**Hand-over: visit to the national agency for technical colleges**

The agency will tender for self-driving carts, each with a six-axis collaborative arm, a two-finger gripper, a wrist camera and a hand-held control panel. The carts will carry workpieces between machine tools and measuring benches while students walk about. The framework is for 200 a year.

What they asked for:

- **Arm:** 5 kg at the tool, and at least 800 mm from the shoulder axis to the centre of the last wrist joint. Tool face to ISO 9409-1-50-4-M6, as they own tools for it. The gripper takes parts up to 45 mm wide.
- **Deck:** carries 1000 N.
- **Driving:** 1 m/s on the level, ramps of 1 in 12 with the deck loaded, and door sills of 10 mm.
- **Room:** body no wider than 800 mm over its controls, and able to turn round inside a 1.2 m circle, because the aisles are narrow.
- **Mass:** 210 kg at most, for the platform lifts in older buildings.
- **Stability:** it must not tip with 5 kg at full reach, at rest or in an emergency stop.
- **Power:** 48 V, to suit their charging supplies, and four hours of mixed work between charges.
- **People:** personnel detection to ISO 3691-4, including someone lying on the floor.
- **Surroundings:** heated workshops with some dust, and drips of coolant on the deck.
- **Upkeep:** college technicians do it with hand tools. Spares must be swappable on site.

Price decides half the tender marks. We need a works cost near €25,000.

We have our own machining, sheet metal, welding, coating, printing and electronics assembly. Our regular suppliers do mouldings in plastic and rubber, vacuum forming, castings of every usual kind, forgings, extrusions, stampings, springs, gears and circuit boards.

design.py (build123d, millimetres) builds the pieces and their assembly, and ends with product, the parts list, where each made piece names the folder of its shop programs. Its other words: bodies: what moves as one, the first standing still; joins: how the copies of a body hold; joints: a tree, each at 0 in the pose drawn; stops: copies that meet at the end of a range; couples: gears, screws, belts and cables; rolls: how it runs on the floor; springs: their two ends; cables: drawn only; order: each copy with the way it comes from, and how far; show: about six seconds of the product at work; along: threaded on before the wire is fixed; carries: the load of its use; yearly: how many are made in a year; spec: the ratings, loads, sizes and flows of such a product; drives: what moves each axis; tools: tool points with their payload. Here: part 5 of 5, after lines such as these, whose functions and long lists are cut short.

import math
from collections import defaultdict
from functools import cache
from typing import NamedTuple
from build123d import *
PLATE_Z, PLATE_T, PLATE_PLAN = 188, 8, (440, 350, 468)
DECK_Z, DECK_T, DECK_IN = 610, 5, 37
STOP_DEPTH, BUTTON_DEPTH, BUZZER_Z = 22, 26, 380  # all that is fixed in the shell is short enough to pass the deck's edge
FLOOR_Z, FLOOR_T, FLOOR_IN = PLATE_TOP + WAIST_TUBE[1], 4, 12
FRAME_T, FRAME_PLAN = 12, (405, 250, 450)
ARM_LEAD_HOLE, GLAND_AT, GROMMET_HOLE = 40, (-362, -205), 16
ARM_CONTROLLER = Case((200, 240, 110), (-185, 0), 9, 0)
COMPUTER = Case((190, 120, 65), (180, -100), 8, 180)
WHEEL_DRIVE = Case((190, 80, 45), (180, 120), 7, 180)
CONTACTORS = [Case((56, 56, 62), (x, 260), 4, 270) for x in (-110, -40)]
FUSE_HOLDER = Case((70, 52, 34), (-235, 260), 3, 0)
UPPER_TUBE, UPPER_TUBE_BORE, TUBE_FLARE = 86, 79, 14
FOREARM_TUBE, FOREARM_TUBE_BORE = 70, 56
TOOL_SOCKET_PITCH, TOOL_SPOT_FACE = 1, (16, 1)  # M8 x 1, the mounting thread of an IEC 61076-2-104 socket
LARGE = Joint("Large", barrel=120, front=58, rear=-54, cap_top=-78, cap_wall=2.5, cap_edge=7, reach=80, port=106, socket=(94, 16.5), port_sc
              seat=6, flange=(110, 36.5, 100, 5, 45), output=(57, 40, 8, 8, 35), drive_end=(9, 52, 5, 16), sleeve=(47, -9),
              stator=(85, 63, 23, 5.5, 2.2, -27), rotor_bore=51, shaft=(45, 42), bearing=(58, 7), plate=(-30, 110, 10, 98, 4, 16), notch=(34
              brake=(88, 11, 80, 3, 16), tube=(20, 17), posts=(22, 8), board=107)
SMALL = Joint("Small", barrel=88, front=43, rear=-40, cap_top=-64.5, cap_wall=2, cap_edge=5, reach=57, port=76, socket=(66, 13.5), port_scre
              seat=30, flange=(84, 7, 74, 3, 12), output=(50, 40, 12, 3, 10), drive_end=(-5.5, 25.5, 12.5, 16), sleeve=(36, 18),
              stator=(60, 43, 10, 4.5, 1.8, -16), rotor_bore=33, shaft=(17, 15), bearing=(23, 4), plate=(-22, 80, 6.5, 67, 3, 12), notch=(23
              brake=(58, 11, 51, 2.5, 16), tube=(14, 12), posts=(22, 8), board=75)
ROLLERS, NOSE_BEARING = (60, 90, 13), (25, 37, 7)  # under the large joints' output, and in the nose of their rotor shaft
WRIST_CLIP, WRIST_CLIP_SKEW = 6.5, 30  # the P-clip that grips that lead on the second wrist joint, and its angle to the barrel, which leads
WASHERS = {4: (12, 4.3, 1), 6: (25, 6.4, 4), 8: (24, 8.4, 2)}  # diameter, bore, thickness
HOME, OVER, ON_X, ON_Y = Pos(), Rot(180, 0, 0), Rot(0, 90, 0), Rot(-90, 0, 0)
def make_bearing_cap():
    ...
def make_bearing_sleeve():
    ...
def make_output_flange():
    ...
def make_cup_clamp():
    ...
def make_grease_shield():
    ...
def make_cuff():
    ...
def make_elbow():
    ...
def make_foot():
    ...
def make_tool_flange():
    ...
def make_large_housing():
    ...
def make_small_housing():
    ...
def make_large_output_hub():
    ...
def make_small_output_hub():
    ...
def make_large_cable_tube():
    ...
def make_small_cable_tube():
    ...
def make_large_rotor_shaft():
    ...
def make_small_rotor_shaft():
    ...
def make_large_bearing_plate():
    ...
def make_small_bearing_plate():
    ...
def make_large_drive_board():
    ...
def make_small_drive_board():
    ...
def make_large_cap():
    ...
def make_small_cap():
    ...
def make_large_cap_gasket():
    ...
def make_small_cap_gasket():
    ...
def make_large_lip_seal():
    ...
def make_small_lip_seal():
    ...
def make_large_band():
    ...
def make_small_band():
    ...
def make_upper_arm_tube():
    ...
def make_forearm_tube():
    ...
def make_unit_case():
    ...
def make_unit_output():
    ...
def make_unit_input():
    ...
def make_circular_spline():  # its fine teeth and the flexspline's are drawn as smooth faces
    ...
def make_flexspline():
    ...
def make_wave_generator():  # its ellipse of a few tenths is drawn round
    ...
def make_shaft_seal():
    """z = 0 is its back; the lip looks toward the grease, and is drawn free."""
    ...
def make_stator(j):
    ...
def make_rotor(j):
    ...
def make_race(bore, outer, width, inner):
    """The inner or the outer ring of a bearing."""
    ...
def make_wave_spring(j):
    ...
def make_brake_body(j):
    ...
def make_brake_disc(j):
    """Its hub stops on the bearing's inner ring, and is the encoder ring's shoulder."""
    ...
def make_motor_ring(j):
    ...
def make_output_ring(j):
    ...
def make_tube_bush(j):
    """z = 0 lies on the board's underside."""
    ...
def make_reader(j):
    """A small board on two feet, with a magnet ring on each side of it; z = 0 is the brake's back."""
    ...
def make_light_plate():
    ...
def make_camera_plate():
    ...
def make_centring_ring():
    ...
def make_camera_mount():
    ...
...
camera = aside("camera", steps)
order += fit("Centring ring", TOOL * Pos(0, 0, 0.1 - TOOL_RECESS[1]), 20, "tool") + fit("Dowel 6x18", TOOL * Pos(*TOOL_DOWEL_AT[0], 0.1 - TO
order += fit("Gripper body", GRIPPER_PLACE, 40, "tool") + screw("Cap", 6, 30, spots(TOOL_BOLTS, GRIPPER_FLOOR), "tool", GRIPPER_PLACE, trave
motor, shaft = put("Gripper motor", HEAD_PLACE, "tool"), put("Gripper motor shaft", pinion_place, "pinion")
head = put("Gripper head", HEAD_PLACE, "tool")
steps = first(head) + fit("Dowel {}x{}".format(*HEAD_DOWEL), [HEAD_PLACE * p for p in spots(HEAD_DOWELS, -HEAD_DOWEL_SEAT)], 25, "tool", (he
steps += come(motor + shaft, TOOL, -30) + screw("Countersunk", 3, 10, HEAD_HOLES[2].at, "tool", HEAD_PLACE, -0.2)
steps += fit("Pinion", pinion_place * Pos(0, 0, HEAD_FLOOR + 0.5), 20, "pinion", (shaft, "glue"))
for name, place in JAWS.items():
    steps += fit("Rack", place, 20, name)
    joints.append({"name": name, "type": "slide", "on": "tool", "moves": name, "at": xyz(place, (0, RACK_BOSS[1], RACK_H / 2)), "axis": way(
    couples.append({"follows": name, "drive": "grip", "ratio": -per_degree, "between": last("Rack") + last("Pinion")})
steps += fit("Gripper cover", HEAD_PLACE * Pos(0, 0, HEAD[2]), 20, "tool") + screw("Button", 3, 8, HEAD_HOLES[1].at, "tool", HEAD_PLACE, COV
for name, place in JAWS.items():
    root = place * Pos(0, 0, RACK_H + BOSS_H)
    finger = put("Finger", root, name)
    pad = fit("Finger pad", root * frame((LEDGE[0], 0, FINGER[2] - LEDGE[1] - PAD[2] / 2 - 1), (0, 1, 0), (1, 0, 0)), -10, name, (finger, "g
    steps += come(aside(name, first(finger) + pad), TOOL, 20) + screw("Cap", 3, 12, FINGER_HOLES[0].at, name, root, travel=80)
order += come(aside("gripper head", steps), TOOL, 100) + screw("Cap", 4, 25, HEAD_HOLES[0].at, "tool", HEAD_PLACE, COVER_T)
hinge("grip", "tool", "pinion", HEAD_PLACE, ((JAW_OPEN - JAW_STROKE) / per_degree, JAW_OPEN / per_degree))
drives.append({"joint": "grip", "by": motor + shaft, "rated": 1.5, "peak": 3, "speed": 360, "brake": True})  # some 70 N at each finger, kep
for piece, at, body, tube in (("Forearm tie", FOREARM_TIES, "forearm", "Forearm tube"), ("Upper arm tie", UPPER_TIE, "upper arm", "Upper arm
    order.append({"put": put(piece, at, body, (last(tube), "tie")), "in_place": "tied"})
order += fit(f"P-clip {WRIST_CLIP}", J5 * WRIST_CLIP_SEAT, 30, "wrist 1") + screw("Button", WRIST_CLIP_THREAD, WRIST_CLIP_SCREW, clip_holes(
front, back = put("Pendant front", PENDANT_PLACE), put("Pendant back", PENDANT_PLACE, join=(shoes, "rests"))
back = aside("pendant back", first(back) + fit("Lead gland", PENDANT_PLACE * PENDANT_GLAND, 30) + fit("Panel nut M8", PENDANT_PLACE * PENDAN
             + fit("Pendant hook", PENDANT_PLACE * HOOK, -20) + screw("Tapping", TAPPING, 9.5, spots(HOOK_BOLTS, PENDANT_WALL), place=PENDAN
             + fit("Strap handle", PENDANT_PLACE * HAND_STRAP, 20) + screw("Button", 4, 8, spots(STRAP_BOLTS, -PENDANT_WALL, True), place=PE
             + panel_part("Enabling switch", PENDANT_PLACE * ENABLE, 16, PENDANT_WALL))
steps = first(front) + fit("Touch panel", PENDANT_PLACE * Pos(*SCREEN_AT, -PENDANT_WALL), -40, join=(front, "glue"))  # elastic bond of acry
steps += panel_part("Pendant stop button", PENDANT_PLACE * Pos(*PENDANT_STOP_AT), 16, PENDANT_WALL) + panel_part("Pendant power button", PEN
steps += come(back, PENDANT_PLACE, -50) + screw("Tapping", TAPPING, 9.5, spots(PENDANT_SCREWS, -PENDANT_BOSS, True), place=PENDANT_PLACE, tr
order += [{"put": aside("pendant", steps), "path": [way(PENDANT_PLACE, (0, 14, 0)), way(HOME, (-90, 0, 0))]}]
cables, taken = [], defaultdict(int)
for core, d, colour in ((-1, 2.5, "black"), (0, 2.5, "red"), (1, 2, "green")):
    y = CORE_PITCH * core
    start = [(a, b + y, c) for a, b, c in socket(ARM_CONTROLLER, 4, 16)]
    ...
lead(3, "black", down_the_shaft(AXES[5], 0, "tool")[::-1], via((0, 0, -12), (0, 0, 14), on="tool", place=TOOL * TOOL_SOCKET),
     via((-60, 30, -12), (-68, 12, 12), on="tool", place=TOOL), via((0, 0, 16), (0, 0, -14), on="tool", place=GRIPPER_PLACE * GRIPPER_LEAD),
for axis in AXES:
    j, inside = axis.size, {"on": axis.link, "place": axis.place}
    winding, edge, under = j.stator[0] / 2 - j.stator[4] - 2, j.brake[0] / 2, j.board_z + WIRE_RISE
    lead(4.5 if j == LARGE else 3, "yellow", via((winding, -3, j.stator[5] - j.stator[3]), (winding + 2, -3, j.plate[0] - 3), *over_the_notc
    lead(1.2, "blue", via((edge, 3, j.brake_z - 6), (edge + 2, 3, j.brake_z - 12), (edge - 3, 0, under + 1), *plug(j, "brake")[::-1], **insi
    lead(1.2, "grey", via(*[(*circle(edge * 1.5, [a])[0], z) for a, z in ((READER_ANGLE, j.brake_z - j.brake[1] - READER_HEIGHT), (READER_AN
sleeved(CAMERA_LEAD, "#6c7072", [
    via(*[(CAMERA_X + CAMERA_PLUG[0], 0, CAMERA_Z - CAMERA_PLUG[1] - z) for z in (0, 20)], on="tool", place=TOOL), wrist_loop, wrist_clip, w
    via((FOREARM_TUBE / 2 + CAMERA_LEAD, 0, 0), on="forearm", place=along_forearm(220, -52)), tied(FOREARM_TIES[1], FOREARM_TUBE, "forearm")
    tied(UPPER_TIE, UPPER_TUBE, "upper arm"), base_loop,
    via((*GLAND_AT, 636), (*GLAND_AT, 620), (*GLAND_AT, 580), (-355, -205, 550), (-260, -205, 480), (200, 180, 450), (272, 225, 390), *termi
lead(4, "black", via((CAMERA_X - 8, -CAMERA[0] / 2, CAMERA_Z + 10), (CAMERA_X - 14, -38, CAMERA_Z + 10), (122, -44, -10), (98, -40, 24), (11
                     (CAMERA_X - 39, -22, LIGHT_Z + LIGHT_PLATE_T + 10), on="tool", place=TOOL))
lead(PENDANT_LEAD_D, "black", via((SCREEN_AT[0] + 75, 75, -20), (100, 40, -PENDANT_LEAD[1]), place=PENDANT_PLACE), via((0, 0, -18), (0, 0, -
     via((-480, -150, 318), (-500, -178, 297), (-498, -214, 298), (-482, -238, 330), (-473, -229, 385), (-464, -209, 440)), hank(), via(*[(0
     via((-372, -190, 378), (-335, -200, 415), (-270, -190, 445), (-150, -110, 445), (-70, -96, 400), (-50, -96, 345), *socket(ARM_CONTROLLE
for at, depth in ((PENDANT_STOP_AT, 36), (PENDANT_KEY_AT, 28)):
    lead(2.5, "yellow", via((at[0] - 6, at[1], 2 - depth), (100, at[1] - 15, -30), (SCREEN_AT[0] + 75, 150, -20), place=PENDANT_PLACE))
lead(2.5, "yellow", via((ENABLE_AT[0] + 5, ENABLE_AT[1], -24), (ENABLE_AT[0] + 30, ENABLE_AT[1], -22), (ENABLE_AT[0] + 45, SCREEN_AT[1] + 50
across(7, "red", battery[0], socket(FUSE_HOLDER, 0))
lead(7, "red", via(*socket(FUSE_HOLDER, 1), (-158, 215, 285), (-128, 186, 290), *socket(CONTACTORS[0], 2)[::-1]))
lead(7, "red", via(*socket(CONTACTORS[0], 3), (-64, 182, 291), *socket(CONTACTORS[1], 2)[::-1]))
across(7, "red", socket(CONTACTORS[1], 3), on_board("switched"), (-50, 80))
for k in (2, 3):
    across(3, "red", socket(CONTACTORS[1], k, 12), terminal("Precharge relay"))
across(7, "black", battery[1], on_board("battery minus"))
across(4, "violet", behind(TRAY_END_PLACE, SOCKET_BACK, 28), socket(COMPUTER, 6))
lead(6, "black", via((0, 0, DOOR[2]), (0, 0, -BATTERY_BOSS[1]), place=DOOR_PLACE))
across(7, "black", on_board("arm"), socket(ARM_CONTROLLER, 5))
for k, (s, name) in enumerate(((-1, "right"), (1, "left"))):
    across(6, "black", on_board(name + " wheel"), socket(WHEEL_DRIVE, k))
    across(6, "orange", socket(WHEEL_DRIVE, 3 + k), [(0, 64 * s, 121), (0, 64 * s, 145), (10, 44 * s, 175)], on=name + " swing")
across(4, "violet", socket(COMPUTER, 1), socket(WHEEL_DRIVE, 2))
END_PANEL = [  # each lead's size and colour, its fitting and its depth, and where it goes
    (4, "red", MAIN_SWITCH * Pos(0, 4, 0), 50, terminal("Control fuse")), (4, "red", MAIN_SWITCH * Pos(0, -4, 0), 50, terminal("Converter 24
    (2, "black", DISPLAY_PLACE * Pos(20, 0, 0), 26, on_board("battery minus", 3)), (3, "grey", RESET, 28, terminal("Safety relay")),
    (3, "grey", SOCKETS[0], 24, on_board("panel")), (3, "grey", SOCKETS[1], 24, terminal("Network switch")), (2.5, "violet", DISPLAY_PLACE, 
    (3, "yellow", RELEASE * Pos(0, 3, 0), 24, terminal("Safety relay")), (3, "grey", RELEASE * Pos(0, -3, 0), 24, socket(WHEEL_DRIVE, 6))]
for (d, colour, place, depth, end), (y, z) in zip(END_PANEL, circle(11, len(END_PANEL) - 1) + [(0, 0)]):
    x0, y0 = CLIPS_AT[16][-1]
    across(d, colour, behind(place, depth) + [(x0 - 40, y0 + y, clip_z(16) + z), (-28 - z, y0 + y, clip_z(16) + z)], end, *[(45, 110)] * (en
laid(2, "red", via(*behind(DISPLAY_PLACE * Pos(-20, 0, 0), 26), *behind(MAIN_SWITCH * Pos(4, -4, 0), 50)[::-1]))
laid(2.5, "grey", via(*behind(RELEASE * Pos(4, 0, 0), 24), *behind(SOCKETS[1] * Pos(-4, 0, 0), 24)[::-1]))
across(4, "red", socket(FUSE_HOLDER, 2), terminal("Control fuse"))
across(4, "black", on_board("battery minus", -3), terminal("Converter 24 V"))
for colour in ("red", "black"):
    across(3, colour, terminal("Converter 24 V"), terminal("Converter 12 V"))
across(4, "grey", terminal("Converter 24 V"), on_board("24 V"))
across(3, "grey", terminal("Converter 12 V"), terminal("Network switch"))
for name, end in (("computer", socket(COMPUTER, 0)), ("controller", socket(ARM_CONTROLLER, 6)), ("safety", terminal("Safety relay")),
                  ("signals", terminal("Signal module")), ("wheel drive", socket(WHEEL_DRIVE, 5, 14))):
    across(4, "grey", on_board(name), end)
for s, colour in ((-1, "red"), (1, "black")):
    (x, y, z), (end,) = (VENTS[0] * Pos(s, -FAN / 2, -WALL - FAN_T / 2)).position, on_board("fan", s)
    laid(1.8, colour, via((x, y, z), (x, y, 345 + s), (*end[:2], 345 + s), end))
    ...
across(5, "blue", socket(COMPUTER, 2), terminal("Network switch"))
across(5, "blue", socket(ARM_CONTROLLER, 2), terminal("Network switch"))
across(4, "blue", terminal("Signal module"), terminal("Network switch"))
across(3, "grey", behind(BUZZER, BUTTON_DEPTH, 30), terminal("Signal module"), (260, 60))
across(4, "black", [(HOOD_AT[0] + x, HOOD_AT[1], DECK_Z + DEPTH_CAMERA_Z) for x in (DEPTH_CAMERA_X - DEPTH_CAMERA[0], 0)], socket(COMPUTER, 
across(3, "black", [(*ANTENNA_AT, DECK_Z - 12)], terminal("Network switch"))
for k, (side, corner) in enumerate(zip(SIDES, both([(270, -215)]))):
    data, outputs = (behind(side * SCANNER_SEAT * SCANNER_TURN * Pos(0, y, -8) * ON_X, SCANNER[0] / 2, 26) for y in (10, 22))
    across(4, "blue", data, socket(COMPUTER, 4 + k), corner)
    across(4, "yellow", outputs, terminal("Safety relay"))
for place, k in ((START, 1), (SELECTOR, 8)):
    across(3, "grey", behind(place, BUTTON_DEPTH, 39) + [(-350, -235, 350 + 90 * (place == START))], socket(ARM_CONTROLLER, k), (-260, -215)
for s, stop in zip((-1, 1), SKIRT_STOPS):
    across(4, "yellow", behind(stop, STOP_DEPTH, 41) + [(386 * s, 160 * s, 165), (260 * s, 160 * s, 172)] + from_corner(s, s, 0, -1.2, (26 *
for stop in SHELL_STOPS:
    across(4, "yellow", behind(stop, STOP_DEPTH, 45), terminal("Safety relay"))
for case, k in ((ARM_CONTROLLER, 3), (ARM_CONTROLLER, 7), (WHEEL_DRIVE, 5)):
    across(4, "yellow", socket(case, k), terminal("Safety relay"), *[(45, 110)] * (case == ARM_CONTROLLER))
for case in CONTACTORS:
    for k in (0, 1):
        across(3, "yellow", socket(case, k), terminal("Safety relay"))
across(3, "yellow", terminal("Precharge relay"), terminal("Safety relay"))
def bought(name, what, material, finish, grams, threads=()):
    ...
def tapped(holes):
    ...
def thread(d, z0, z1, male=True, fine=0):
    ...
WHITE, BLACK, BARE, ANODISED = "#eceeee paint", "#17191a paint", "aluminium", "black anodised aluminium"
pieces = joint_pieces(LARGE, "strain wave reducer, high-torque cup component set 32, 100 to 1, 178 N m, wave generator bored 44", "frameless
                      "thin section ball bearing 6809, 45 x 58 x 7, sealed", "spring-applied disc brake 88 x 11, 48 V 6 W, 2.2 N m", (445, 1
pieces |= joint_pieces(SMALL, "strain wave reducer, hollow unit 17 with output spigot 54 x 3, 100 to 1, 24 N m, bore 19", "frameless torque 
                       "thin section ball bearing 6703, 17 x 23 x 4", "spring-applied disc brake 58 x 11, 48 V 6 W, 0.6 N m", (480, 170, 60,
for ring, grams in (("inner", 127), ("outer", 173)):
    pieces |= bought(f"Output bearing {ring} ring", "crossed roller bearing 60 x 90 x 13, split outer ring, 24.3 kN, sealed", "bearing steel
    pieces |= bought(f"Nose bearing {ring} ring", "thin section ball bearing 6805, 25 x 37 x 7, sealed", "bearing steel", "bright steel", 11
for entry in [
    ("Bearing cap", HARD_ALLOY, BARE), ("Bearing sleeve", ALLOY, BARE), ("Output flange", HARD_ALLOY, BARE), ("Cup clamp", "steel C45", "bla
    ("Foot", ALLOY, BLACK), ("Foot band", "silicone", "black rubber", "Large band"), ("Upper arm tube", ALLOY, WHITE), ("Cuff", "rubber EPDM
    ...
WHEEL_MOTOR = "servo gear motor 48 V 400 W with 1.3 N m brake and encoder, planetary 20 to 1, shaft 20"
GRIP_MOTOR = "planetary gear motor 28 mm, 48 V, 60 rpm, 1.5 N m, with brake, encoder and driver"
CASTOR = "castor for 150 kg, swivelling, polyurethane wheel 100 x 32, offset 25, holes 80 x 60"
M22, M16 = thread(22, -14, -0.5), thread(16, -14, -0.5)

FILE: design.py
for entry in [
    ("Wheel motor", WHEEL_MOTOR, "aluminium", "black paint", 3400, tapped(GEAR_MOTOR_THREADS)), ("Wheel motor shaft", WHEEL_MOTOR, "steel", "bright steel", 300, tapped(AXLE_THREAD)),
    ("Wheel key", "parallel key DIN 6885 A 6 x 6 x 25", "steel", "bright steel", 7), ("Tyre", "polyurethane tread ring 160 x 44, bore 130, for bonding", "polyurethane", "#55585a rubber", 600),
    ("Pivot bush", "flanged composite bush 12 x 14 x 9", "bronze", "bronze", 4), ("Pivot screw", "shoulder screw ISO 7379 12 x 40, M10", "alloy steel", "blackened steel", 58, thread(10, -16, -3)),
    ("Castor plate", CASTOR, "zinc steel", "zinc steel", 295), ("Castor fork", CASTOR, "zinc steel", "zinc steel", 304), ("Castor wheel", CASTOR, "rubber", "grey", 198),
    ("Battery", "lithium iron phosphate battery 48 V 40 Ah, 60 A, with protection circuit, thermistor, charge counter and CAN port, sunk handles and a charge port that is dead until docked", "steel", "#27496d paint", 21000, tapped(BATTERY_THREADS)),
    ("Battery socket", "blind-mating drawer socket with floating contacts, two poles of 60 V 75 A and four signal pins", "PA6", "black plastic", 70),
    ("Strap handle", "flat strap handle 140 x 25 with a steel core, 40 kg, M4", "rubber", "black rubber", 45, tapped(STRAP_THREADS)),
    ("Wheel drive", "two-axis servo drive 48 V, 12 A and 30 A peak an axis, logic 24 V, with CAN, safe torque off, safe speed, brake outputs with a release input, and braking resistor", "aluminium", "black paint", 900),
    ("Contactor", "contactor 48 V 100 A, coil 24 V, with mirror contact", "PA6", "black plastic", 430), ("Main fuse", "fuse holder with 60 A 58 V fuse", "PA6", "black plastic", 110),
    ("Arm controller", "arm motion controller 48 V, limited to 15 A and 25 A peak, logic 24 V, with safety inputs, standstill monitor and braking resistor", "aluminium", "grey paint", 4200), ("Computer", "fanless navigation and vision computer 24 V 60 W, with two CAN ports", "aluminium", BARE, 1900),
    ("Mounting rail", "top-hat rail EN 60715 35 x 7.5, 300 long", "zinc steel", "zinc steel", 105),
    ("Control fuse", "fuse terminal with 10 A 58 V fuse, rail clip", "PA6", "grey plastic", 60), ("Safety relay", "programmable two-channel safety relay 24 V, twenty inputs, eight timed outputs, rail clip", "PA6", "yellow plastic", 260),
    ("Precharge relay", "precharge relay with resistor 22 ohm 25 W, coil 24 V, rail clip", "PA6", "grey plastic", 120),
    ("Signal module", "Ethernet relay module 24 V, eight solid-state relays of 0.5 A, rail clip", "PA6", "grey plastic", 120), ("Buzzer", "panel buzzer 22 mm, 24 V 0.5 W, 85 dB", "PA6", "black plastic", 20, M22),
    ("Converter 24 V", "converter 48 V to 24 V, 240 W, rail clip", "aluminium", BARE, 560),
    ("Converter 12 V", "converter 48 V to 12 V, 60 W, rail clip", "PA6", "grey plastic", 220), ("Network switch", "gigabit switch with radio, 12 V 8 W, rail clip", "aluminium", "blue paint", 300),
    ("Laser scanner", "safety laser scanner 80 x 80 x 95, IEC 61496 type 3, 270 degrees, switched fields and two safety outputs, 24 V 6 W", "aluminium", "black paint", 800, tapped(SCANNER_THREADS)),
    ("Depth camera", "stereo depth camera, USB 5 V 3 W", "aluminium", "dark grey", 110, tapped(DEPTH_CAMERA_THREADS)),
    ("Antenna", "low dual-band antenna, M12 stud", "ABS", "#141515 plastic", 120, thread(12, -12, 0)), ("Fan", "fan 80 x 15, 24 V 2 W", "PBT", "black plastic", 60), ("Fan guard", "wire finger guard for an 80 mm fan", "steel", "chrome", 14),
    ("Stop button", "emergency stop button 22 mm, short body, twist release, 2 NC", "PA6", "#a8233a plastic", 36, M22), ("Pendant stop button", "emergency stop button 16 mm, twist release, 2 NC", "PA6", "#a8233a plastic", 25, M16),
    ("Main switch", "rotary switch 22 mm, two positions, 60 V 10 A", "PA6", "#7a2030 plastic", 90, M22), ("Mode selector", "selector switch 22 mm, short body, two positions", "PA6", "black plastic", 25, M22),
    ("Start button", "push button 22 mm, short body, lit green, 24 V", "PC", "#27c060 plastic", 25, M22), ("Reset button", "push button 16 mm, 24 V", "stainless steel", "stainless steel", 15, M16),
    ("Pendant power button", "push button 16 mm, flat, 24 V", "stainless steel", "dark grey", 15, M16), ("Service socket", "panel socket M16, 8 poles", "brass", "#5c5f60 paint", 20, M16),
    ("Release button", "momentary push button 16 mm, spring return, two NO contacts, 24 V 3 A", "brass", "#5c5f60 paint", 15, M16), ("Enabling switch", "three-position enabling switch 16 mm, two channels, 24 V", "PA6", "yellow plastic", 10, M16),
    ("Battery display", "snap-in battery meter 96 x 46 with CAN input, 48 V", "ABS", "#8b9090 plastic", 70),
    ("Charging contacts", "charging contact block, two poles, 60 V 30 A", "copper", "copper", 260, tapped(CHARGER_THREADS)),
    ("Touch panel", "panel computer with 11 inch touch screen, 24 V 12 W", "glass", "#c9aaa4 plastic", 620),
    ("Wrist camera", "industrial camera 44 x 44 with C-mount lens, 12 V 3 W", "aluminium", "black paint", 150, tapped(CAMERA_THREADS)),
    ("Ring light", "LED ring light 90 mm, 12 V 5 W", "aluminium", "black paint", 130, tapped(LIGHT_THREADS)),
    ("Gripper motor", GRIP_MOTOR, "steel", "zinc steel", 230, tapped(GRIP_MOTOR_THREADS)), ("Gripper motor shaft", GRIP_MOTOR, "steel", "bright steel", 5),
    ("Deck gland", "cable gland M12 x 1.5, low", "PA6", "black plastic", 4, thread(12, -8, 0)), ("Lead gland", "cable gland M8", "PA6", "black plastic", 2, thread(8, -7, 0)),
    ("Tool socket", "socket M8 x 1 with its plug and sealing ring, 4 poles, 60 V 4 A", "brass", "black plastic", 6, thread(8, -7, 0, fine=TOOL_SOCKET_PITCH)),
    ("Forearm tie", "cable tie 4.8 x 300", "PA6", "white plastic", 2), ("Upper arm tie", "cable tie 4.8 x 370", "PA6", "white plastic", 2),
    ("Panel nut M22", "panel nut M22 x 1.5", "PA6", "black plastic", 2, thread(22, 0, 5, False)), ("Panel nut M16", "panel nut M16 x 1", "brass", "nickel", 3, thread(16, 0, 3, False)),
    ("Bay gland", "cable gland M12 x 1.5 with strain relief, for 3 to 6.5 mm", "brass", "nickel", 12, thread(12, -8, 0)), ("Panel nut M12", "gland nut M12 x 1.5", "brass", "nickel", 4, thread(12, 0, 4, False)),
    ("Shaft seal", "radial shaft seal 59 x 68 x 5, FKM, one lip", "rubber FKM", "brown rubber", 8),
    ("Deck seal", "push-in lip profile of closed-cell EPDM for a 1.5 mm slot, 2.76 m, ends bonded", "foam", "black rubber", 35),
    ("Deck grommet", "grommet 8 x 16, groove 5", "rubber", "black rubber", 3),
    ("Foot grommet", "grommet 32 x 40, groove 17", "rubber", "black rubber", 12), ("Floor grommet", "edge grommet 110 x 130, groove 4", "rubber", "black rubber", 22),
    ("Plate grommet", "edge grommet 110 x 130, groove 8", "rubber", "black rubber", 30),
    ("P-clip 6.5", "nylon P-clip 6.5 mm, 10 wide, M4, natural", "PA6", "white plastic", 1),
    ("P-clip 8", "nylon P-clip 8 mm, 10 wide, M4, black", "PA6", "black plastic", 1), ("P-clip 16", "nylon P-clip 16 mm, 12 wide, M5, black", "PA6", "black plastic", 2),
    ("Panel nut M8", "gland nut M8", "PA6", "black plastic", 1, thread(8, 0, 3, False))]:
    pieces |= bought(*entry)
for d, length in ((3, 8), (3, 22), (4, 25)):
    pieces |= bought(f"Standoff M{d}x{length}", f"male-female hexagon standoff M{d} x {length} + {2 * d}", "brass", "brass", round(d * d * length / 45, 1), thread(d, -2 * d, 0) + tapped(standoff_thread(d, length)))
for d, (outer, _, t) in WASHERS.items():
    pieces |= bought(f"Large washer M{d}", f"large washer M{d}, {outer} x {t}", "steel", "blackened steel", round(outer * outer * t / 180, 1))
for kind, standard in {"Cap screw": "ISO4762", "Button screw": "ISO7380", "Countersunk screw": "ISO10642", "Tapping screw": "TAPPING", "Dowel": "ISO2338", "Nut": "ISO4032"}.items():
    pieces |= {name: {"bought": name.replace(kind, standard), "finish": "blackened steel"} for name in places if name.startswith(kind)}

if __name__ == "__main__":
    assembly = Compound(children=[
        *[p * make_chassis_plate() for p in places["Chassis plate"]],  # Chassis plate
        *[p * make_side_tube() for p in places["Side tube"]],  # Side tube
        *[p * make_end_tube() for p in places["End tube"]],  # End tube
        *[p * make_castor_riser() for p in places["Castor riser"]],  # Castor riser
        *[p * make_post() for p in places["Post"]],  # Post
        *[p * make_castor_plate() for p in places["Castor plate"]],  # Castor plate
        *[p * make_castor_fork() for p in places["Castor fork"]],  # Castor fork
        *[p * make_castor_wheel() for p in places["Castor wheel"]],  # Castor wheel
        *[p * make_swing_arm() for p in places["Swing arm"]],  # Swing arm
        *[p * make_wheel_motor() for p in places["Wheel motor"]],  # Wheel motor
        *[p * make_wheel_motor_shaft() for p in places["Wheel motor shaft"]],  # Wheel motor shaft
        *[p * make_wheel_hub() for p in places["Wheel hub"]],  # Wheel hub
        *[p * make_tyre() for p in places["Tyre"]],  # Tyre
        *[p * make_bush() for p in places["Pivot bush"]],  # Pivot bush
        *[p * make_key() for p in places["Wheel key"]],  # Wheel key
        *[p * make_clevis() for p in places["Clevis"]],  # Clevis
        *[p * make_pivot_screw() for p in places["Pivot screw"]],  # Pivot screw
        *[p * make_spring_guide() for p in places["Spring guide"]],  # Spring guide
        *[p * make_wheel_spring() for p in places["Wheel spring"]],  # Wheel spring
        *[p * make_battery_tray() for p in places["Battery tray"]],  # Battery tray
        *[p * make_door_lug() for p in places["Door lug"]],  # Door lug
        *[p * make_tray_end() for p in places["Tray end"]],  # Tray end
        *[p * make_battery_socket() for p in places["Battery socket"]],  # Battery socket
        *[p * make_window_grommet(PLATE_T) for p in places["Plate grommet"]],  # Plate grommet
        *[p * make_p_clip(WRIST_CLIP) for p in places["P-clip 6.5"]],  # P-clip 6.5
        *[p * make_p_clip(8) for p in places["P-clip 8"]],  # P-clip 8
        *[p * make_p_clip(16) for p in places["P-clip 16"]],  # P-clip 16
        *[p * make_near_skirt() for p in places["Near skirt"]],  # Near skirt
        *[p * make_stop_button(22, 34, 24, STOP_DEPTH) for p in places["Stop button"]],  # Stop button
        *[p * make_lamp_lens() for p in places["Lamp lens"]],  # Lamp lens
        *[p * make_lamp_board() for p in places["Lamp board"]],  # Lamp board
        *[p * make_selector(22, 36, 50) for p in places["Main switch"]],  # Main switch
        *[p * make_push_button(16, 22, 5, 28) for p in places["Reset button"]],  # Reset button
        *[p * make_push_button(16, 21, 5, 24) for p in places["Release button"]],  # Release button
        *[p * make_panel_socket() for p in places["Service socket"]],  # Service socket
        *[p * make_display() for p in places["Battery display"]],  # Battery display
        *[p * make_far_skirt() for p in places["Far skirt"]],  # Far skirt
        *[p * make_battery_door() for p in places["Battery door"]],  # Battery door
        *[p * make_charger() for p in places["Charging contacts"]],  # Charging contacts
        *[p * make_strap() for p in places["Strap handle"]],  # Strap handle
        *[p * make_battery() for p in places["Battery"]],  # Battery
        *[p * make_cabinet_floor() for p in places["Cabinet floor"]],  # Cabinet floor
        *[p * make_window_grommet(FLOOR_T) for p in places["Floor grommet"]],  # Floor grommet
        *[p * make_scanner() for p in places["Laser scanner"]],  # Laser scanner
        *[p * make_scanner_bracket() for p in places["Scanner bracket"]],  # Scanner bracket
        *[p * make_case(ARM_CONTROLLER) for p in places["Arm controller"]],  # Arm controller
        *[p * make_case(COMPUTER) for p in places["Computer"]],  # Computer
        *[p * make_case(WHEEL_DRIVE) for p in places["Wheel drive"]],  # Wheel drive
        *[p * make_case(CONTACTORS[0]) for p in places["Contactor"]],  # Contactor
        *[p * make_case(FUSE_HOLDER) for p in places["Main fuse"]],  # Main fuse
        *[p * make_power_board() for p in places["Power board"]],  # Power board
        *[p * make_outlet_board() for p in places["Outlet board"]],  # Outlet board
        *[p * make_rail() for p in places["Mounting rail"]],  # Mounting rail
        *[p * make_rail_unit(*RAIL_UNITS["Control fuse"][1:]) for p in places["Control fuse"]],  # Control fuse
        *[p * make_rail_unit(*RAIL_UNITS["Converter 24 V"][1:]) for p in places["Converter 24 V"]],  # Converter 24 V
        *[p * make_rail_unit(*RAIL_UNITS["Converter 12 V"][1:]) for p in places["Converter 12 V"]],  # Converter 12 V
        *[p * make_rail_unit(*RAIL_UNITS["Safety relay"][1:]) for p in places["Safety relay"]],  # Safety relay
        *[p * make_rail_unit(*RAIL_UNITS["Precharge relay"][1:]) for p in places["Precharge relay"]],  # Precharge relay
        *[p * make_rail_unit(*RAIL_UNITS["Signal module"][1:]) for p in places["Signal module"]],  # Signal module
        *[p * make_rail_unit(*RAIL_UNITS["Network switch"][1:]) for p in places["Network switch"]],  # Network switch
        *[p * make_pendant_bay() for p in places["Pendant bay"]],  # Pendant bay
        *[p * make_lead_plug(12, 8, 15, 12) for p in places["Bay gland"]],  # Bay gland
        *[p * make_lead_hook() for p in places["Lead hook"]],  # Lead hook
        *[p * make_pendant_shoe() for p in places["Pendant shoe"]],  # Pendant shoe
        *[p * make_top_frame() for p in places["Top frame"]],  # Top frame
        *[p * make_shell() for p in places["Shell"]],  # Shell
        *[p * make_hatch_strip() for p in places["Hatch strip"]],  # Hatch strip
        *[p * make_push_button(22, 30, 10, BUTTON_DEPTH) for p in places["Start button"]],  # Start button
        *[p * make_selector(22, 30, BUTTON_DEPTH) for p in places["Mode selector"]],  # Mode selector
        *[p * make_buzzer() for p in places["Buzzer"]],  # Buzzer
        *[p * make_fan() for p in places["Fan"]],  # Fan
        *[p * make_fan_guard() for p in places["Fan guard"]],  # Fan guard
        *[p * make_camera_hood() for p in places["Camera hood"]],  # Camera hood
        *[p * make_depth_camera() for p in places["Depth camera"]],  # Depth camera
        *[p * make_deck_rail() for p in places["Deck rail"]],  # Deck rail
        *[p * make_deck() for p in places["Deck"]],  # Deck
        *[p * make_deck_seal() for p in places["Deck seal"]],  # Deck seal
        *[p * make_antenna() for p in places["Antenna"]],  # Antenna
        *[p * make_lead_plug(12, 8, 15, 12) for p in places["Deck gland"]],  # Deck gland
        *[p * make_grommet(GROMMET_HOLE, DECK_T) for p in places["Deck grommet"]],  # Deck grommet
        *[p * make_grommet(ARM_LEAD_HOLE, DECK_T + FRAME_T) for p in places["Foot grommet"]],  # Foot grommet
        *[p * make_hatch() for p in places["Hatch"]],  # Hatch
        *[p * make_circular_spline() for p in places["Large gear case"]],  # Large gear case
        *[p * make_wave_generator() for p in places["Large gear input"]],  # Large gear input
        *[p * make_flexspline() for p in places["Large gear output"]],  # Large gear output
        *[p * make_grease_shield() for p in places["Grease shield"]],  # Grease shield
        *[p * make_shaft_seal() for p in places["Shaft seal"]],  # Shaft seal
        *[p * make_bearing_sleeve() for p in places["Bearing sleeve"]],  # Bearing sleeve
        *[p * make_bearing_cap() for p in places["Bearing cap"]],  # Bearing cap
        *[p * make_output_flange() for p in places["Output flange"]],  # Output flange
        *[p * make_cup_clamp() for p in places["Cup clamp"]],  # Cup clamp
        *[p * make_race(*ROLLERS, True) for p in places["Output bearing inner ring"]],  # Output bearing inner ring
        *[p * make_race(*ROLLERS, False) for p in places["Output bearing outer ring"]],  # Output bearing outer ring
        *[p * make_race(*NOSE_BEARING, True) for p in places["Nose bearing inner ring"]],  # Nose bearing inner ring
        *[p * make_race(*NOSE_BEARING, False) for p in places["Nose bearing outer ring"]],  # Nose bearing outer ring
        *[p * make_large_rotor_shaft() for p in places["Large rotor shaft"]],  # Large rotor shaft
        *[p * make_large_housing() for p in places["Large housing"]],  # Large housing
        *[p * make_large_output_hub() for p in places["Large output hub"]],  # Large output hub
        *[p * make_rotor(LARGE) for p in places["Large rotor"]],  # Large rotor
        *[p * make_race(LARGE.shaft[0], *LARGE.bearing, False) for p in places["Large bearing outer ring"]],  # Large bearing outer ring
        *[p * make_race(LARGE.shaft[0], *LARGE.bearing, True) for p in places["Large bearing inner ring"]],  # Large bearing inner ring
        *[p * make_stator(LARGE) for p in places["Large stator"]],  # Large stator
        *[p * make_large_cable_tube() for p in places["Large cable tube"]],  # Large cable tube
        *[p * make_wave_spring(LARGE) for p in places["Large wave spring"]],  # Large wave spring
        *[p * make_large_bearing_plate() for p in places["Large bearing plate"]],  # Large bearing plate
        *[p * make_brake_body(LARGE) for p in places["Large brake"]],  # Large brake
        *[p * make_brake_disc(LARGE) for p in places["Large brake disc"]],  # Large brake disc
        *[p * make_motor_ring(LARGE) for p in places["Large motor encoder ring"]],  # Large motor encoder ring
        *[p * make_reader(LARGE) for p in places["Large encoder reader"]],  # Large encoder reader
        *[p * make_output_ring(LARGE) for p in places["Large output encoder ring"]],  # Large output encoder ring
        *[p * make_large_drive_board() for p in places["Large drive board"]],  # Large drive board
        *[p * make_tube_bush(LARGE) for p in places["Large tube bush"]],  # Large tube bush
        *[p * make_large_cap_gasket() for p in places["Large cap gasket"]],  # Large cap gasket
        *[p * make_large_cap() for p in places["Large cap"]],  # Large cap
        *[p * make_large_lip_seal() for p in places["Large lip seal"]],  # Large lip seal
        *[p * make_unit_case() for p in places["Small gear case"]],  # Small gear case
        *[p * make_unit_input() for p in places["Small gear input"]],  # Small gear input
        *[p * make_unit_output() for p in places["Small gear output"]],  # Small gear output
        *[p * make_small_rotor_shaft() for p in places["Small rotor shaft"]],  # Small rotor shaft
        *[p * make_small_housing() for p in places["Small housing"]],  # Small housing
        *[p * make_small_output_hub() for p in places["Small output hub"]],  # Small output hub
        *[p * make_rotor(SMALL) for p in places["Small rotor"]],  # Small rotor
        *[p * make_race(SMALL.shaft[0], *SMALL.bearing, False) for p in places["Small bearing outer ring"]],  # Small bearing outer ring
        *[p * make_race(SMALL.shaft[0], *SMALL.bearing, True) for p in places["Small bearing inner ring"]],  # Small bearing inner ring
        *[p * make_stator(SMALL) for p in places["Small stator"]],  # Small stator
        *[p * make_small_cable_tube() for p in places["Small cable tube"]],  # Small cable tube
        *[p * make_wave_spring(SMALL) for p in places["Small wave spring"]],  # Small wave spring
        *[p * make_small_bearing_plate() for p in places["Small bearing plate"]],  # Small bearing plate
        *[p * make_brake_body(SMALL) for p in places["Small brake"]],  # Small brake
        *[p * make_brake_disc(SMALL) for p in places["Small brake disc"]],  # Small brake disc
        *[p * make_motor_ring(SMALL) for p in places["Small motor encoder ring"]],  # Small motor encoder ring
        *[p * make_reader(SMALL) for p in places["Small encoder reader"]],  # Small encoder reader
        *[p * make_output_ring(SMALL) for p in places["Small output encoder ring"]],  # Small output encoder ring
        *[p * make_small_drive_board() for p in places["Small drive board"]],  # Small drive board
        *[p * make_tube_bush(SMALL) for p in places["Small tube bush"]],  # Small tube bush
        *[p * make_small_cap_gasket() for p in places["Small cap gasket"]],  # Small cap gasket
        *[p * make_small_cap() for p in places["Small cap"]],  # Small cap
        *[p * make_small_lip_seal() for p in places["Small lip seal"]],  # Small lip seal
        *[p * make_upper_arm_tube() for p in places["Upper arm tube"]],  # Upper arm tube
        *[p * make_cuff() for p in places["Cuff"]],  # Cuff
        *[p * make_elbow() for p in places["Elbow"]],  # Elbow
        *[p * make_large_band() for p in places["Large band"]],  # Large band
        *[p * make_forearm_tube() for p in places["Forearm tube"]],  # Forearm tube
        *[p * make_small_band() for p in places["Small band"]],  # Small band
        *[p * make_tool_flange() for p in places["Tool flange"]],  # Tool flange
        *[p * make_small_band() for p in places["Tool band"]],  # Tool band
        *[p * make_lead_plug(8, 7, 11, 12) for p in places["Tool socket"]],  # Tool socket
        *[p * make_foot() for p in places["Foot"]],  # Foot
        *[p * make_large_band() for p in places["Foot band"]],  # Foot band
        *[p * make_camera_plate() for p in places["Camera plate"]],  # Camera plate
        *[p * make_camera_mount() for p in places["Camera mount"]],  # Camera mount
        *[p * make_light_plate() for p in places["Light plate"]],  # Light plate
        *[p * make_ring_light() for p in places["Ring light"]],  # Ring light
        *[p * make_wrist_camera() for p in places["Wrist camera"]],  # Wrist camera
        *[p * make_centring_ring() for p in places["Centring ring"]],  # Centring ring
        *[p * make_gripper_body() for p in places["Gripper body"]],  # Gripper body
        *[p * make_lead_plug(8, 7, 11, 12) for p in places["Lead gland"]],  # Lead gland
        *[p * make_grip_motor() for p in places["Gripper motor"]],  # Gripper motor
        *[p * make_grip_motor_shaft() for p in places["Gripper motor shaft"]],  # Gripper motor shaft
        *[p * make_gripper_head() for p in places["Gripper head"]],  # Gripper head
        *[p * make_pinion() for p in places["Pinion"]],  # Pinion
        *[p * make_rack() for p in places["Rack"]],  # Rack
        *[p * make_gripper_cover() for p in places["Gripper cover"]],  # Gripper cover
        *[p * make_finger() for p in places["Finger"]],  # Finger
        *[p * make_pad() for p in places["Finger pad"]],  # Finger pad
        *[p * make_tie(FOREARM_TUBE) for p in places["Forearm tie"]],  # Forearm tie
        *[p * make_tie(UPPER_TUBE) for p in places["Upper arm tie"]],  # Upper arm tie
        *[p * make_pendant_front() for p in places["Pendant front"]],  # Pendant front
        *[p * make_pendant_back() for p in places["Pendant back"]],  # Pendant back
        *[p * make_pendant_hook() for p in places["Pendant hook"]],  # Pendant hook
        *[p * make_touch_panel() for p in places["Touch panel"]],  # Touch panel
        *[p * make_stop_button(16, 30, 18, 36) for p in places["Pendant stop button"]],  # Pendant stop button
        *[p * make_push_button(16, 19, 3, 28) for p in places["Pendant power button"]],  # Pendant power button
        *[p * make_push_button(16, 22, 11, 22) for p in places["Enabling switch"]],  # Enabling switch
        *[p * make_button_screw(3, 6) for p in places["Button screw M3x6"]],  # Button screw M3x6
        *[p * make_button_screw(3, 8) for p in places["Button screw M3x8"]],  # Button screw M3x8
        *[p * make_button_screw(4, 6) for p in places["Button screw M4x6"]],  # Button screw M4x6
        *[p * make_button_screw(4, 8) for p in places["Button screw M4x8"]],  # Button screw M4x8
        *[p * make_button_screw(4, 10) for p in places["Button screw M4x10"]],  # Button screw M4x10
        *[p * make_button_screw(4, 12) for p in places["Button screw M4x12"]],  # Button screw M4x12
        *[p * make_button_screw(4, 25) for p in places["Button screw M4x25"]],  # Button screw M4x25
        *[p * make_button_screw(5, 10) for p in places["Button screw M5x10"]],  # Button screw M5x10
        *[p * make_button_screw(6, 12) for p in places["Button screw M6x12"]],  # Button screw M6x12
        *[p * make_cap_screw(2, 8) for p in places["Cap screw M2x8"]],  # Cap screw M2x8
        *[p * make_cap_screw(2.5, 16) for p in places["Cap screw M2.5x16"]],  # Cap screw M2.5x16
        *[p * make_cap_screw(3, 10) for p in places["Cap screw M3x10"]],  # Cap screw M3x10
        *[p * make_cap_screw(3, 12) for p in places["Cap screw M3x12"]],  # Cap screw M3x12
        *[p * make_cap_screw(3, 16) for p in places["Cap screw M3x16"]],  # Cap screw M3x16
        *[p * make_cap_screw(4, 8) for p in places["Cap screw M4x8"]],  # Cap screw M4x8
        *[p * make_cap_screw(4, 16) for p in places["Cap screw M4x16"]],  # Cap screw M4x16
        *[p * make_cap_screw(4, 25) for p in places["Cap screw M4x25"]],  # Cap screw M4x25
        *[p * make_cap_screw(5, 45) for p in places["Cap screw M5x45"]],  # Cap screw M5x45
        *[p * make_cap_screw(6, 10) for p in places["Cap screw M6x10"]],  # Cap screw M6x10
        *[p * make_cap_screw(6, 16) for p in places["Cap screw M6x16"]],  # Cap screw M6x16
        *[p * make_cap_screw(6, 30) for p in places["Cap screw M6x30"]],  # Cap screw M6x30
        *[p * make_cap_screw(6, 35) for p in places["Cap screw M6x35"]],  # Cap screw M6x35
        *[p * make_cap_screw(8, 12) for p in places["Cap screw M8x12"]],  # Cap screw M8x12
        *[p * make_cap_screw(8, 30) for p in places["Cap screw M8x30"]],  # Cap screw M8x30
        *[p * make_cap_screw(8, 35) for p in places["Cap screw M8x35"]],  # Cap screw M8x35
        *[p * make_cap_screw(8, 160) for p in places["Cap screw M8x160"]],  # Cap screw M8x160
        *[p * make_sunk_screw(3, 8) for p in places["Countersunk screw M3x8"]],  # Countersunk screw M3x8
        *[p * make_sunk_screw(3, 10) for p in places["Countersunk screw M3x10"]],  # Countersunk screw M3x10
        *[p * make_sunk_screw(4, 10) for p in places["Countersunk screw M4x10"]],  # Countersunk screw M4x10
        *[p * make_sunk_screw(4, 12) for p in places["Countersunk screw M4x12"]],  # Countersunk screw M4x12
        *[p * make_sunk_screw(4, 20) for p in places["Countersunk screw M4x20"]],  # Countersunk screw M4x20
        *[p * make_sunk_screw(5, 12) for p in places["Countersunk screw M5x12"]],  # Countersunk screw M5x12
        *[p * make_sunk_screw(5, 16) for p in places["Countersunk screw M5x16"]],  # Countersunk screw M5x16
        *[p * make_sunk_screw(6, 20) for p in places["Countersunk screw M6x20"]],  # Countersunk screw M6x20
        *[p * make_sunk_screw(8, 25) for p in places["Countersunk screw M8x25"]],  # Countersunk screw M8x25
        *[p * make_sunk_screw(8, 30) for p in places["Countersunk screw M8x30"]],  # Countersunk screw M8x30
        *[p * make_dowel(3, 6) for p in places["Dowel 3x6"]],  # Dowel 3x6
        *[p * make_dowel(3, 20) for p in places["Dowel 3x20"]],  # Dowel 3x20
        *[p * make_dowel(4, 8) for p in places["Dowel 4x8"]],  # Dowel 4x8
        *[p * make_dowel(6, 18) for p in places["Dowel 6x18"]],  # Dowel 6x18
        *[p * make_dowel(6, 24) for p in places["Dowel 6x24"]],  # Dowel 6x24
        *[p * make_washer(4) for p in places["Large washer M4"]],  # Large washer M4
        *[p * make_washer(6) for p in places["Large washer M6"]],  # Large washer M6
        *[p * make_washer(8) for p in places["Large washer M8"]],  # Large washer M8
        *[p * make_nut(4, 7, 3.2) for p in places["Nut M4"]],  # Nut M4
        *[p * make_nut(8, 11, 3) for p in places["Panel nut M8"]],  # Panel nut M8
        *[p * make_nut(12, 17, 4) for p in places["Panel nut M12"]],  # Panel nut M12
        *[p * make_nut(16, 19, 3) for p in places["Panel nut M16"]],  # Panel nut M16
        *[p * make_nut(22, 26, 5) for p in places["Panel nut M22"]],  # Panel nut M22

        *[p * make_standoff(3, 8) for p in places["Standoff M3x8"]],  # Standoff M3x8
        *[p * make_standoff(3, 22) for p in places["Standoff M3x22"]],  # Standoff M3x22
        *[p * make_standoff(4, 25) for p in places["Standoff M4x25"]],  # Standoff M4x25
        *[p * make_tapping_screw(9.5) for p in places["Tapping screw 2.9x9.5"]],  # Tapping screw 2.9x9.5
        *[p * make_tapping_screw(13) for p in places["Tapping screw 2.9x13"]],  # Tapping screw 2.9x13
    ])

product = {
    "name": "Mobile manipulator",
    "yearly": 200,
    "pieces": pieces,
    "bodies": dict(bodies),
    "joins": joins,
    "joints": joints,
    "stops": stops,
    "couples": couples,
    "drives": drives,
    "springs": springs,
    # 48 V, 60 A: battery, its socket, main fuse, two contactors in a row, power board. That fuses it for the arm controller and each axis of the wheel drive, 15 A each.
    #   The precharge relay bridges the second contactor by 22 ohm for half a second before it closes. The charging contacts go to the battery's own protection.
    # 48 V, 10 A: main fuse, control fuse, main switch, and on to both converters and the display; they return to the power board's minus. Switched off, the contactors have no supply and drop.
    # 24 V, 10 A: converter to outlet board; from there, each behind a resetting fuse, to computer, arm controller, wheel drive, safety relay with scanners and coils, signal module, fan and a service socket.
    # 12 V, 5 A: converter to the network switch, which feeds camera and ring light.
    # Arm: the controller's 48 V (15 A, 25 A for a second; wires of 1.5 mm2, XT30 plugs) and its CAN pair pass from board to board through all six hollow shafts; the controller shares that power among the axes.
    #   Each drive board has the bridge for its motor (yellow lead; in a phase 14 A rated and 23 A peak in the large joints, 3.5 and 6 A in the small), the output for its brake (blue) and the input for
    #   both encoders (grey). The motor's ring gives the position, and the output's ring says which of its 100 turns the motor is in. The last board feeds the gripper, 1 A, through a 2 A fuse.
    # Wheels: the computer commands the drive by the violet bus lead; each axis reaches motor, brake and encoder by one orange hybrid cable, 30 A peak.
    # Brake release: hold to run. One contact of the button lies in the 24 V to the drive's release input, so the brakes close when it is let go. That 24 V is an output of the safety relay, on only while
    #   the torque is off and no stop button is pressed. The other contact goes to the relay, which gives no torque while it is closed. With a dead battery, a 24 V pack on the lower service socket feeds the same button.
    # Battery: its own management counts the charge, and sends that, current, cell voltages and temperature by the violet CAN lead to the computer and on to the display.
    #   The robot docks at 20%; at 5% it stops the drives, and keeps the rest for the 24 V.
    # Sensors: both scanners and the depth camera go to the computer, the antenna and the wrist camera to the switch; pendant, start button and selector go to the arm controller.
    # Signals: the computer flashes each lamp and sounds the buzzer by the signal module, for starting, turning, reversing and faults.
    # Stop: both channels of all four stop buttons and both scanners go to the safety relay; the pendant's stop button and enabling switch have pairs of their own in its lead, and reach it by way of the controller.
    #   The protective field reaches 1.5 m ahead at full speed, where the plane has fallen to 125; from 0.1 m on it meets the lying test piece of ISO 3691-4. Turns on the spot and ramps are taken at 0.3 m/s.
    #   A scanner makes both drives brake along a ramp, then takes the wheels' torque off and holds the arm at a monitored standstill; the robot goes on by itself 2 s after the field is clear.
    #   A stop button does the same, and after 0.5 s drops both contactors, so that all brakes close, until the reset button is pressed. The relay restarts only if both mirror contacts are closed.
    "cables": cables,  # a lead of several cores is drawn as one cable
    "order": order,
    "rolls": {"along": way(HOME, (1, 0, 0)), "wheels": [["right wheel", "Tyre-1"], ["left wheel", "Tyre-2"], *[[f"castor {k} wheel", f"Castor wheel-{k}"] for k in range(1, 5)]]},
    "tools": [{"on": "Tool flange-1", "at": xyz(TOOL), "payload_kg": 5}],
    "show": [
        {"light": True, "seconds": 0.2},
        {"move": {"roll": 400, "grip": -60}, "seconds": 1},
        {"move": {"base": -90, "shoulder": 25, "elbow": 35, "wrist 1": 1, "wrist 2": 20, "wrist 3": 40}, "seconds": 1.4},
        {"move": {"grip": 70}, "seconds": 0.5},
        {"move": {"base": 10, "shoulder": -5, "elbow": 50, "wrist 1": -14, "wrist 2": 0, "wrist 3": -45}, "seconds": 1.4},
        {"move": {"grip": -60}, "seconds": 0.5},
        {"move": {"roll": 0, "base": 0, "shoulder": 0, "elbow": 0, "wrist 1": 0, "wrist 3": 0, "grip": 0}, "seconds": 1.2}],
    "carries": [{"on": ["Deck-1"], "newtons": 1000}],
    "spec": {"grams": 175000, "volts": 48, "mates": [["Tool flange-1", "PCD 50"]]},
}
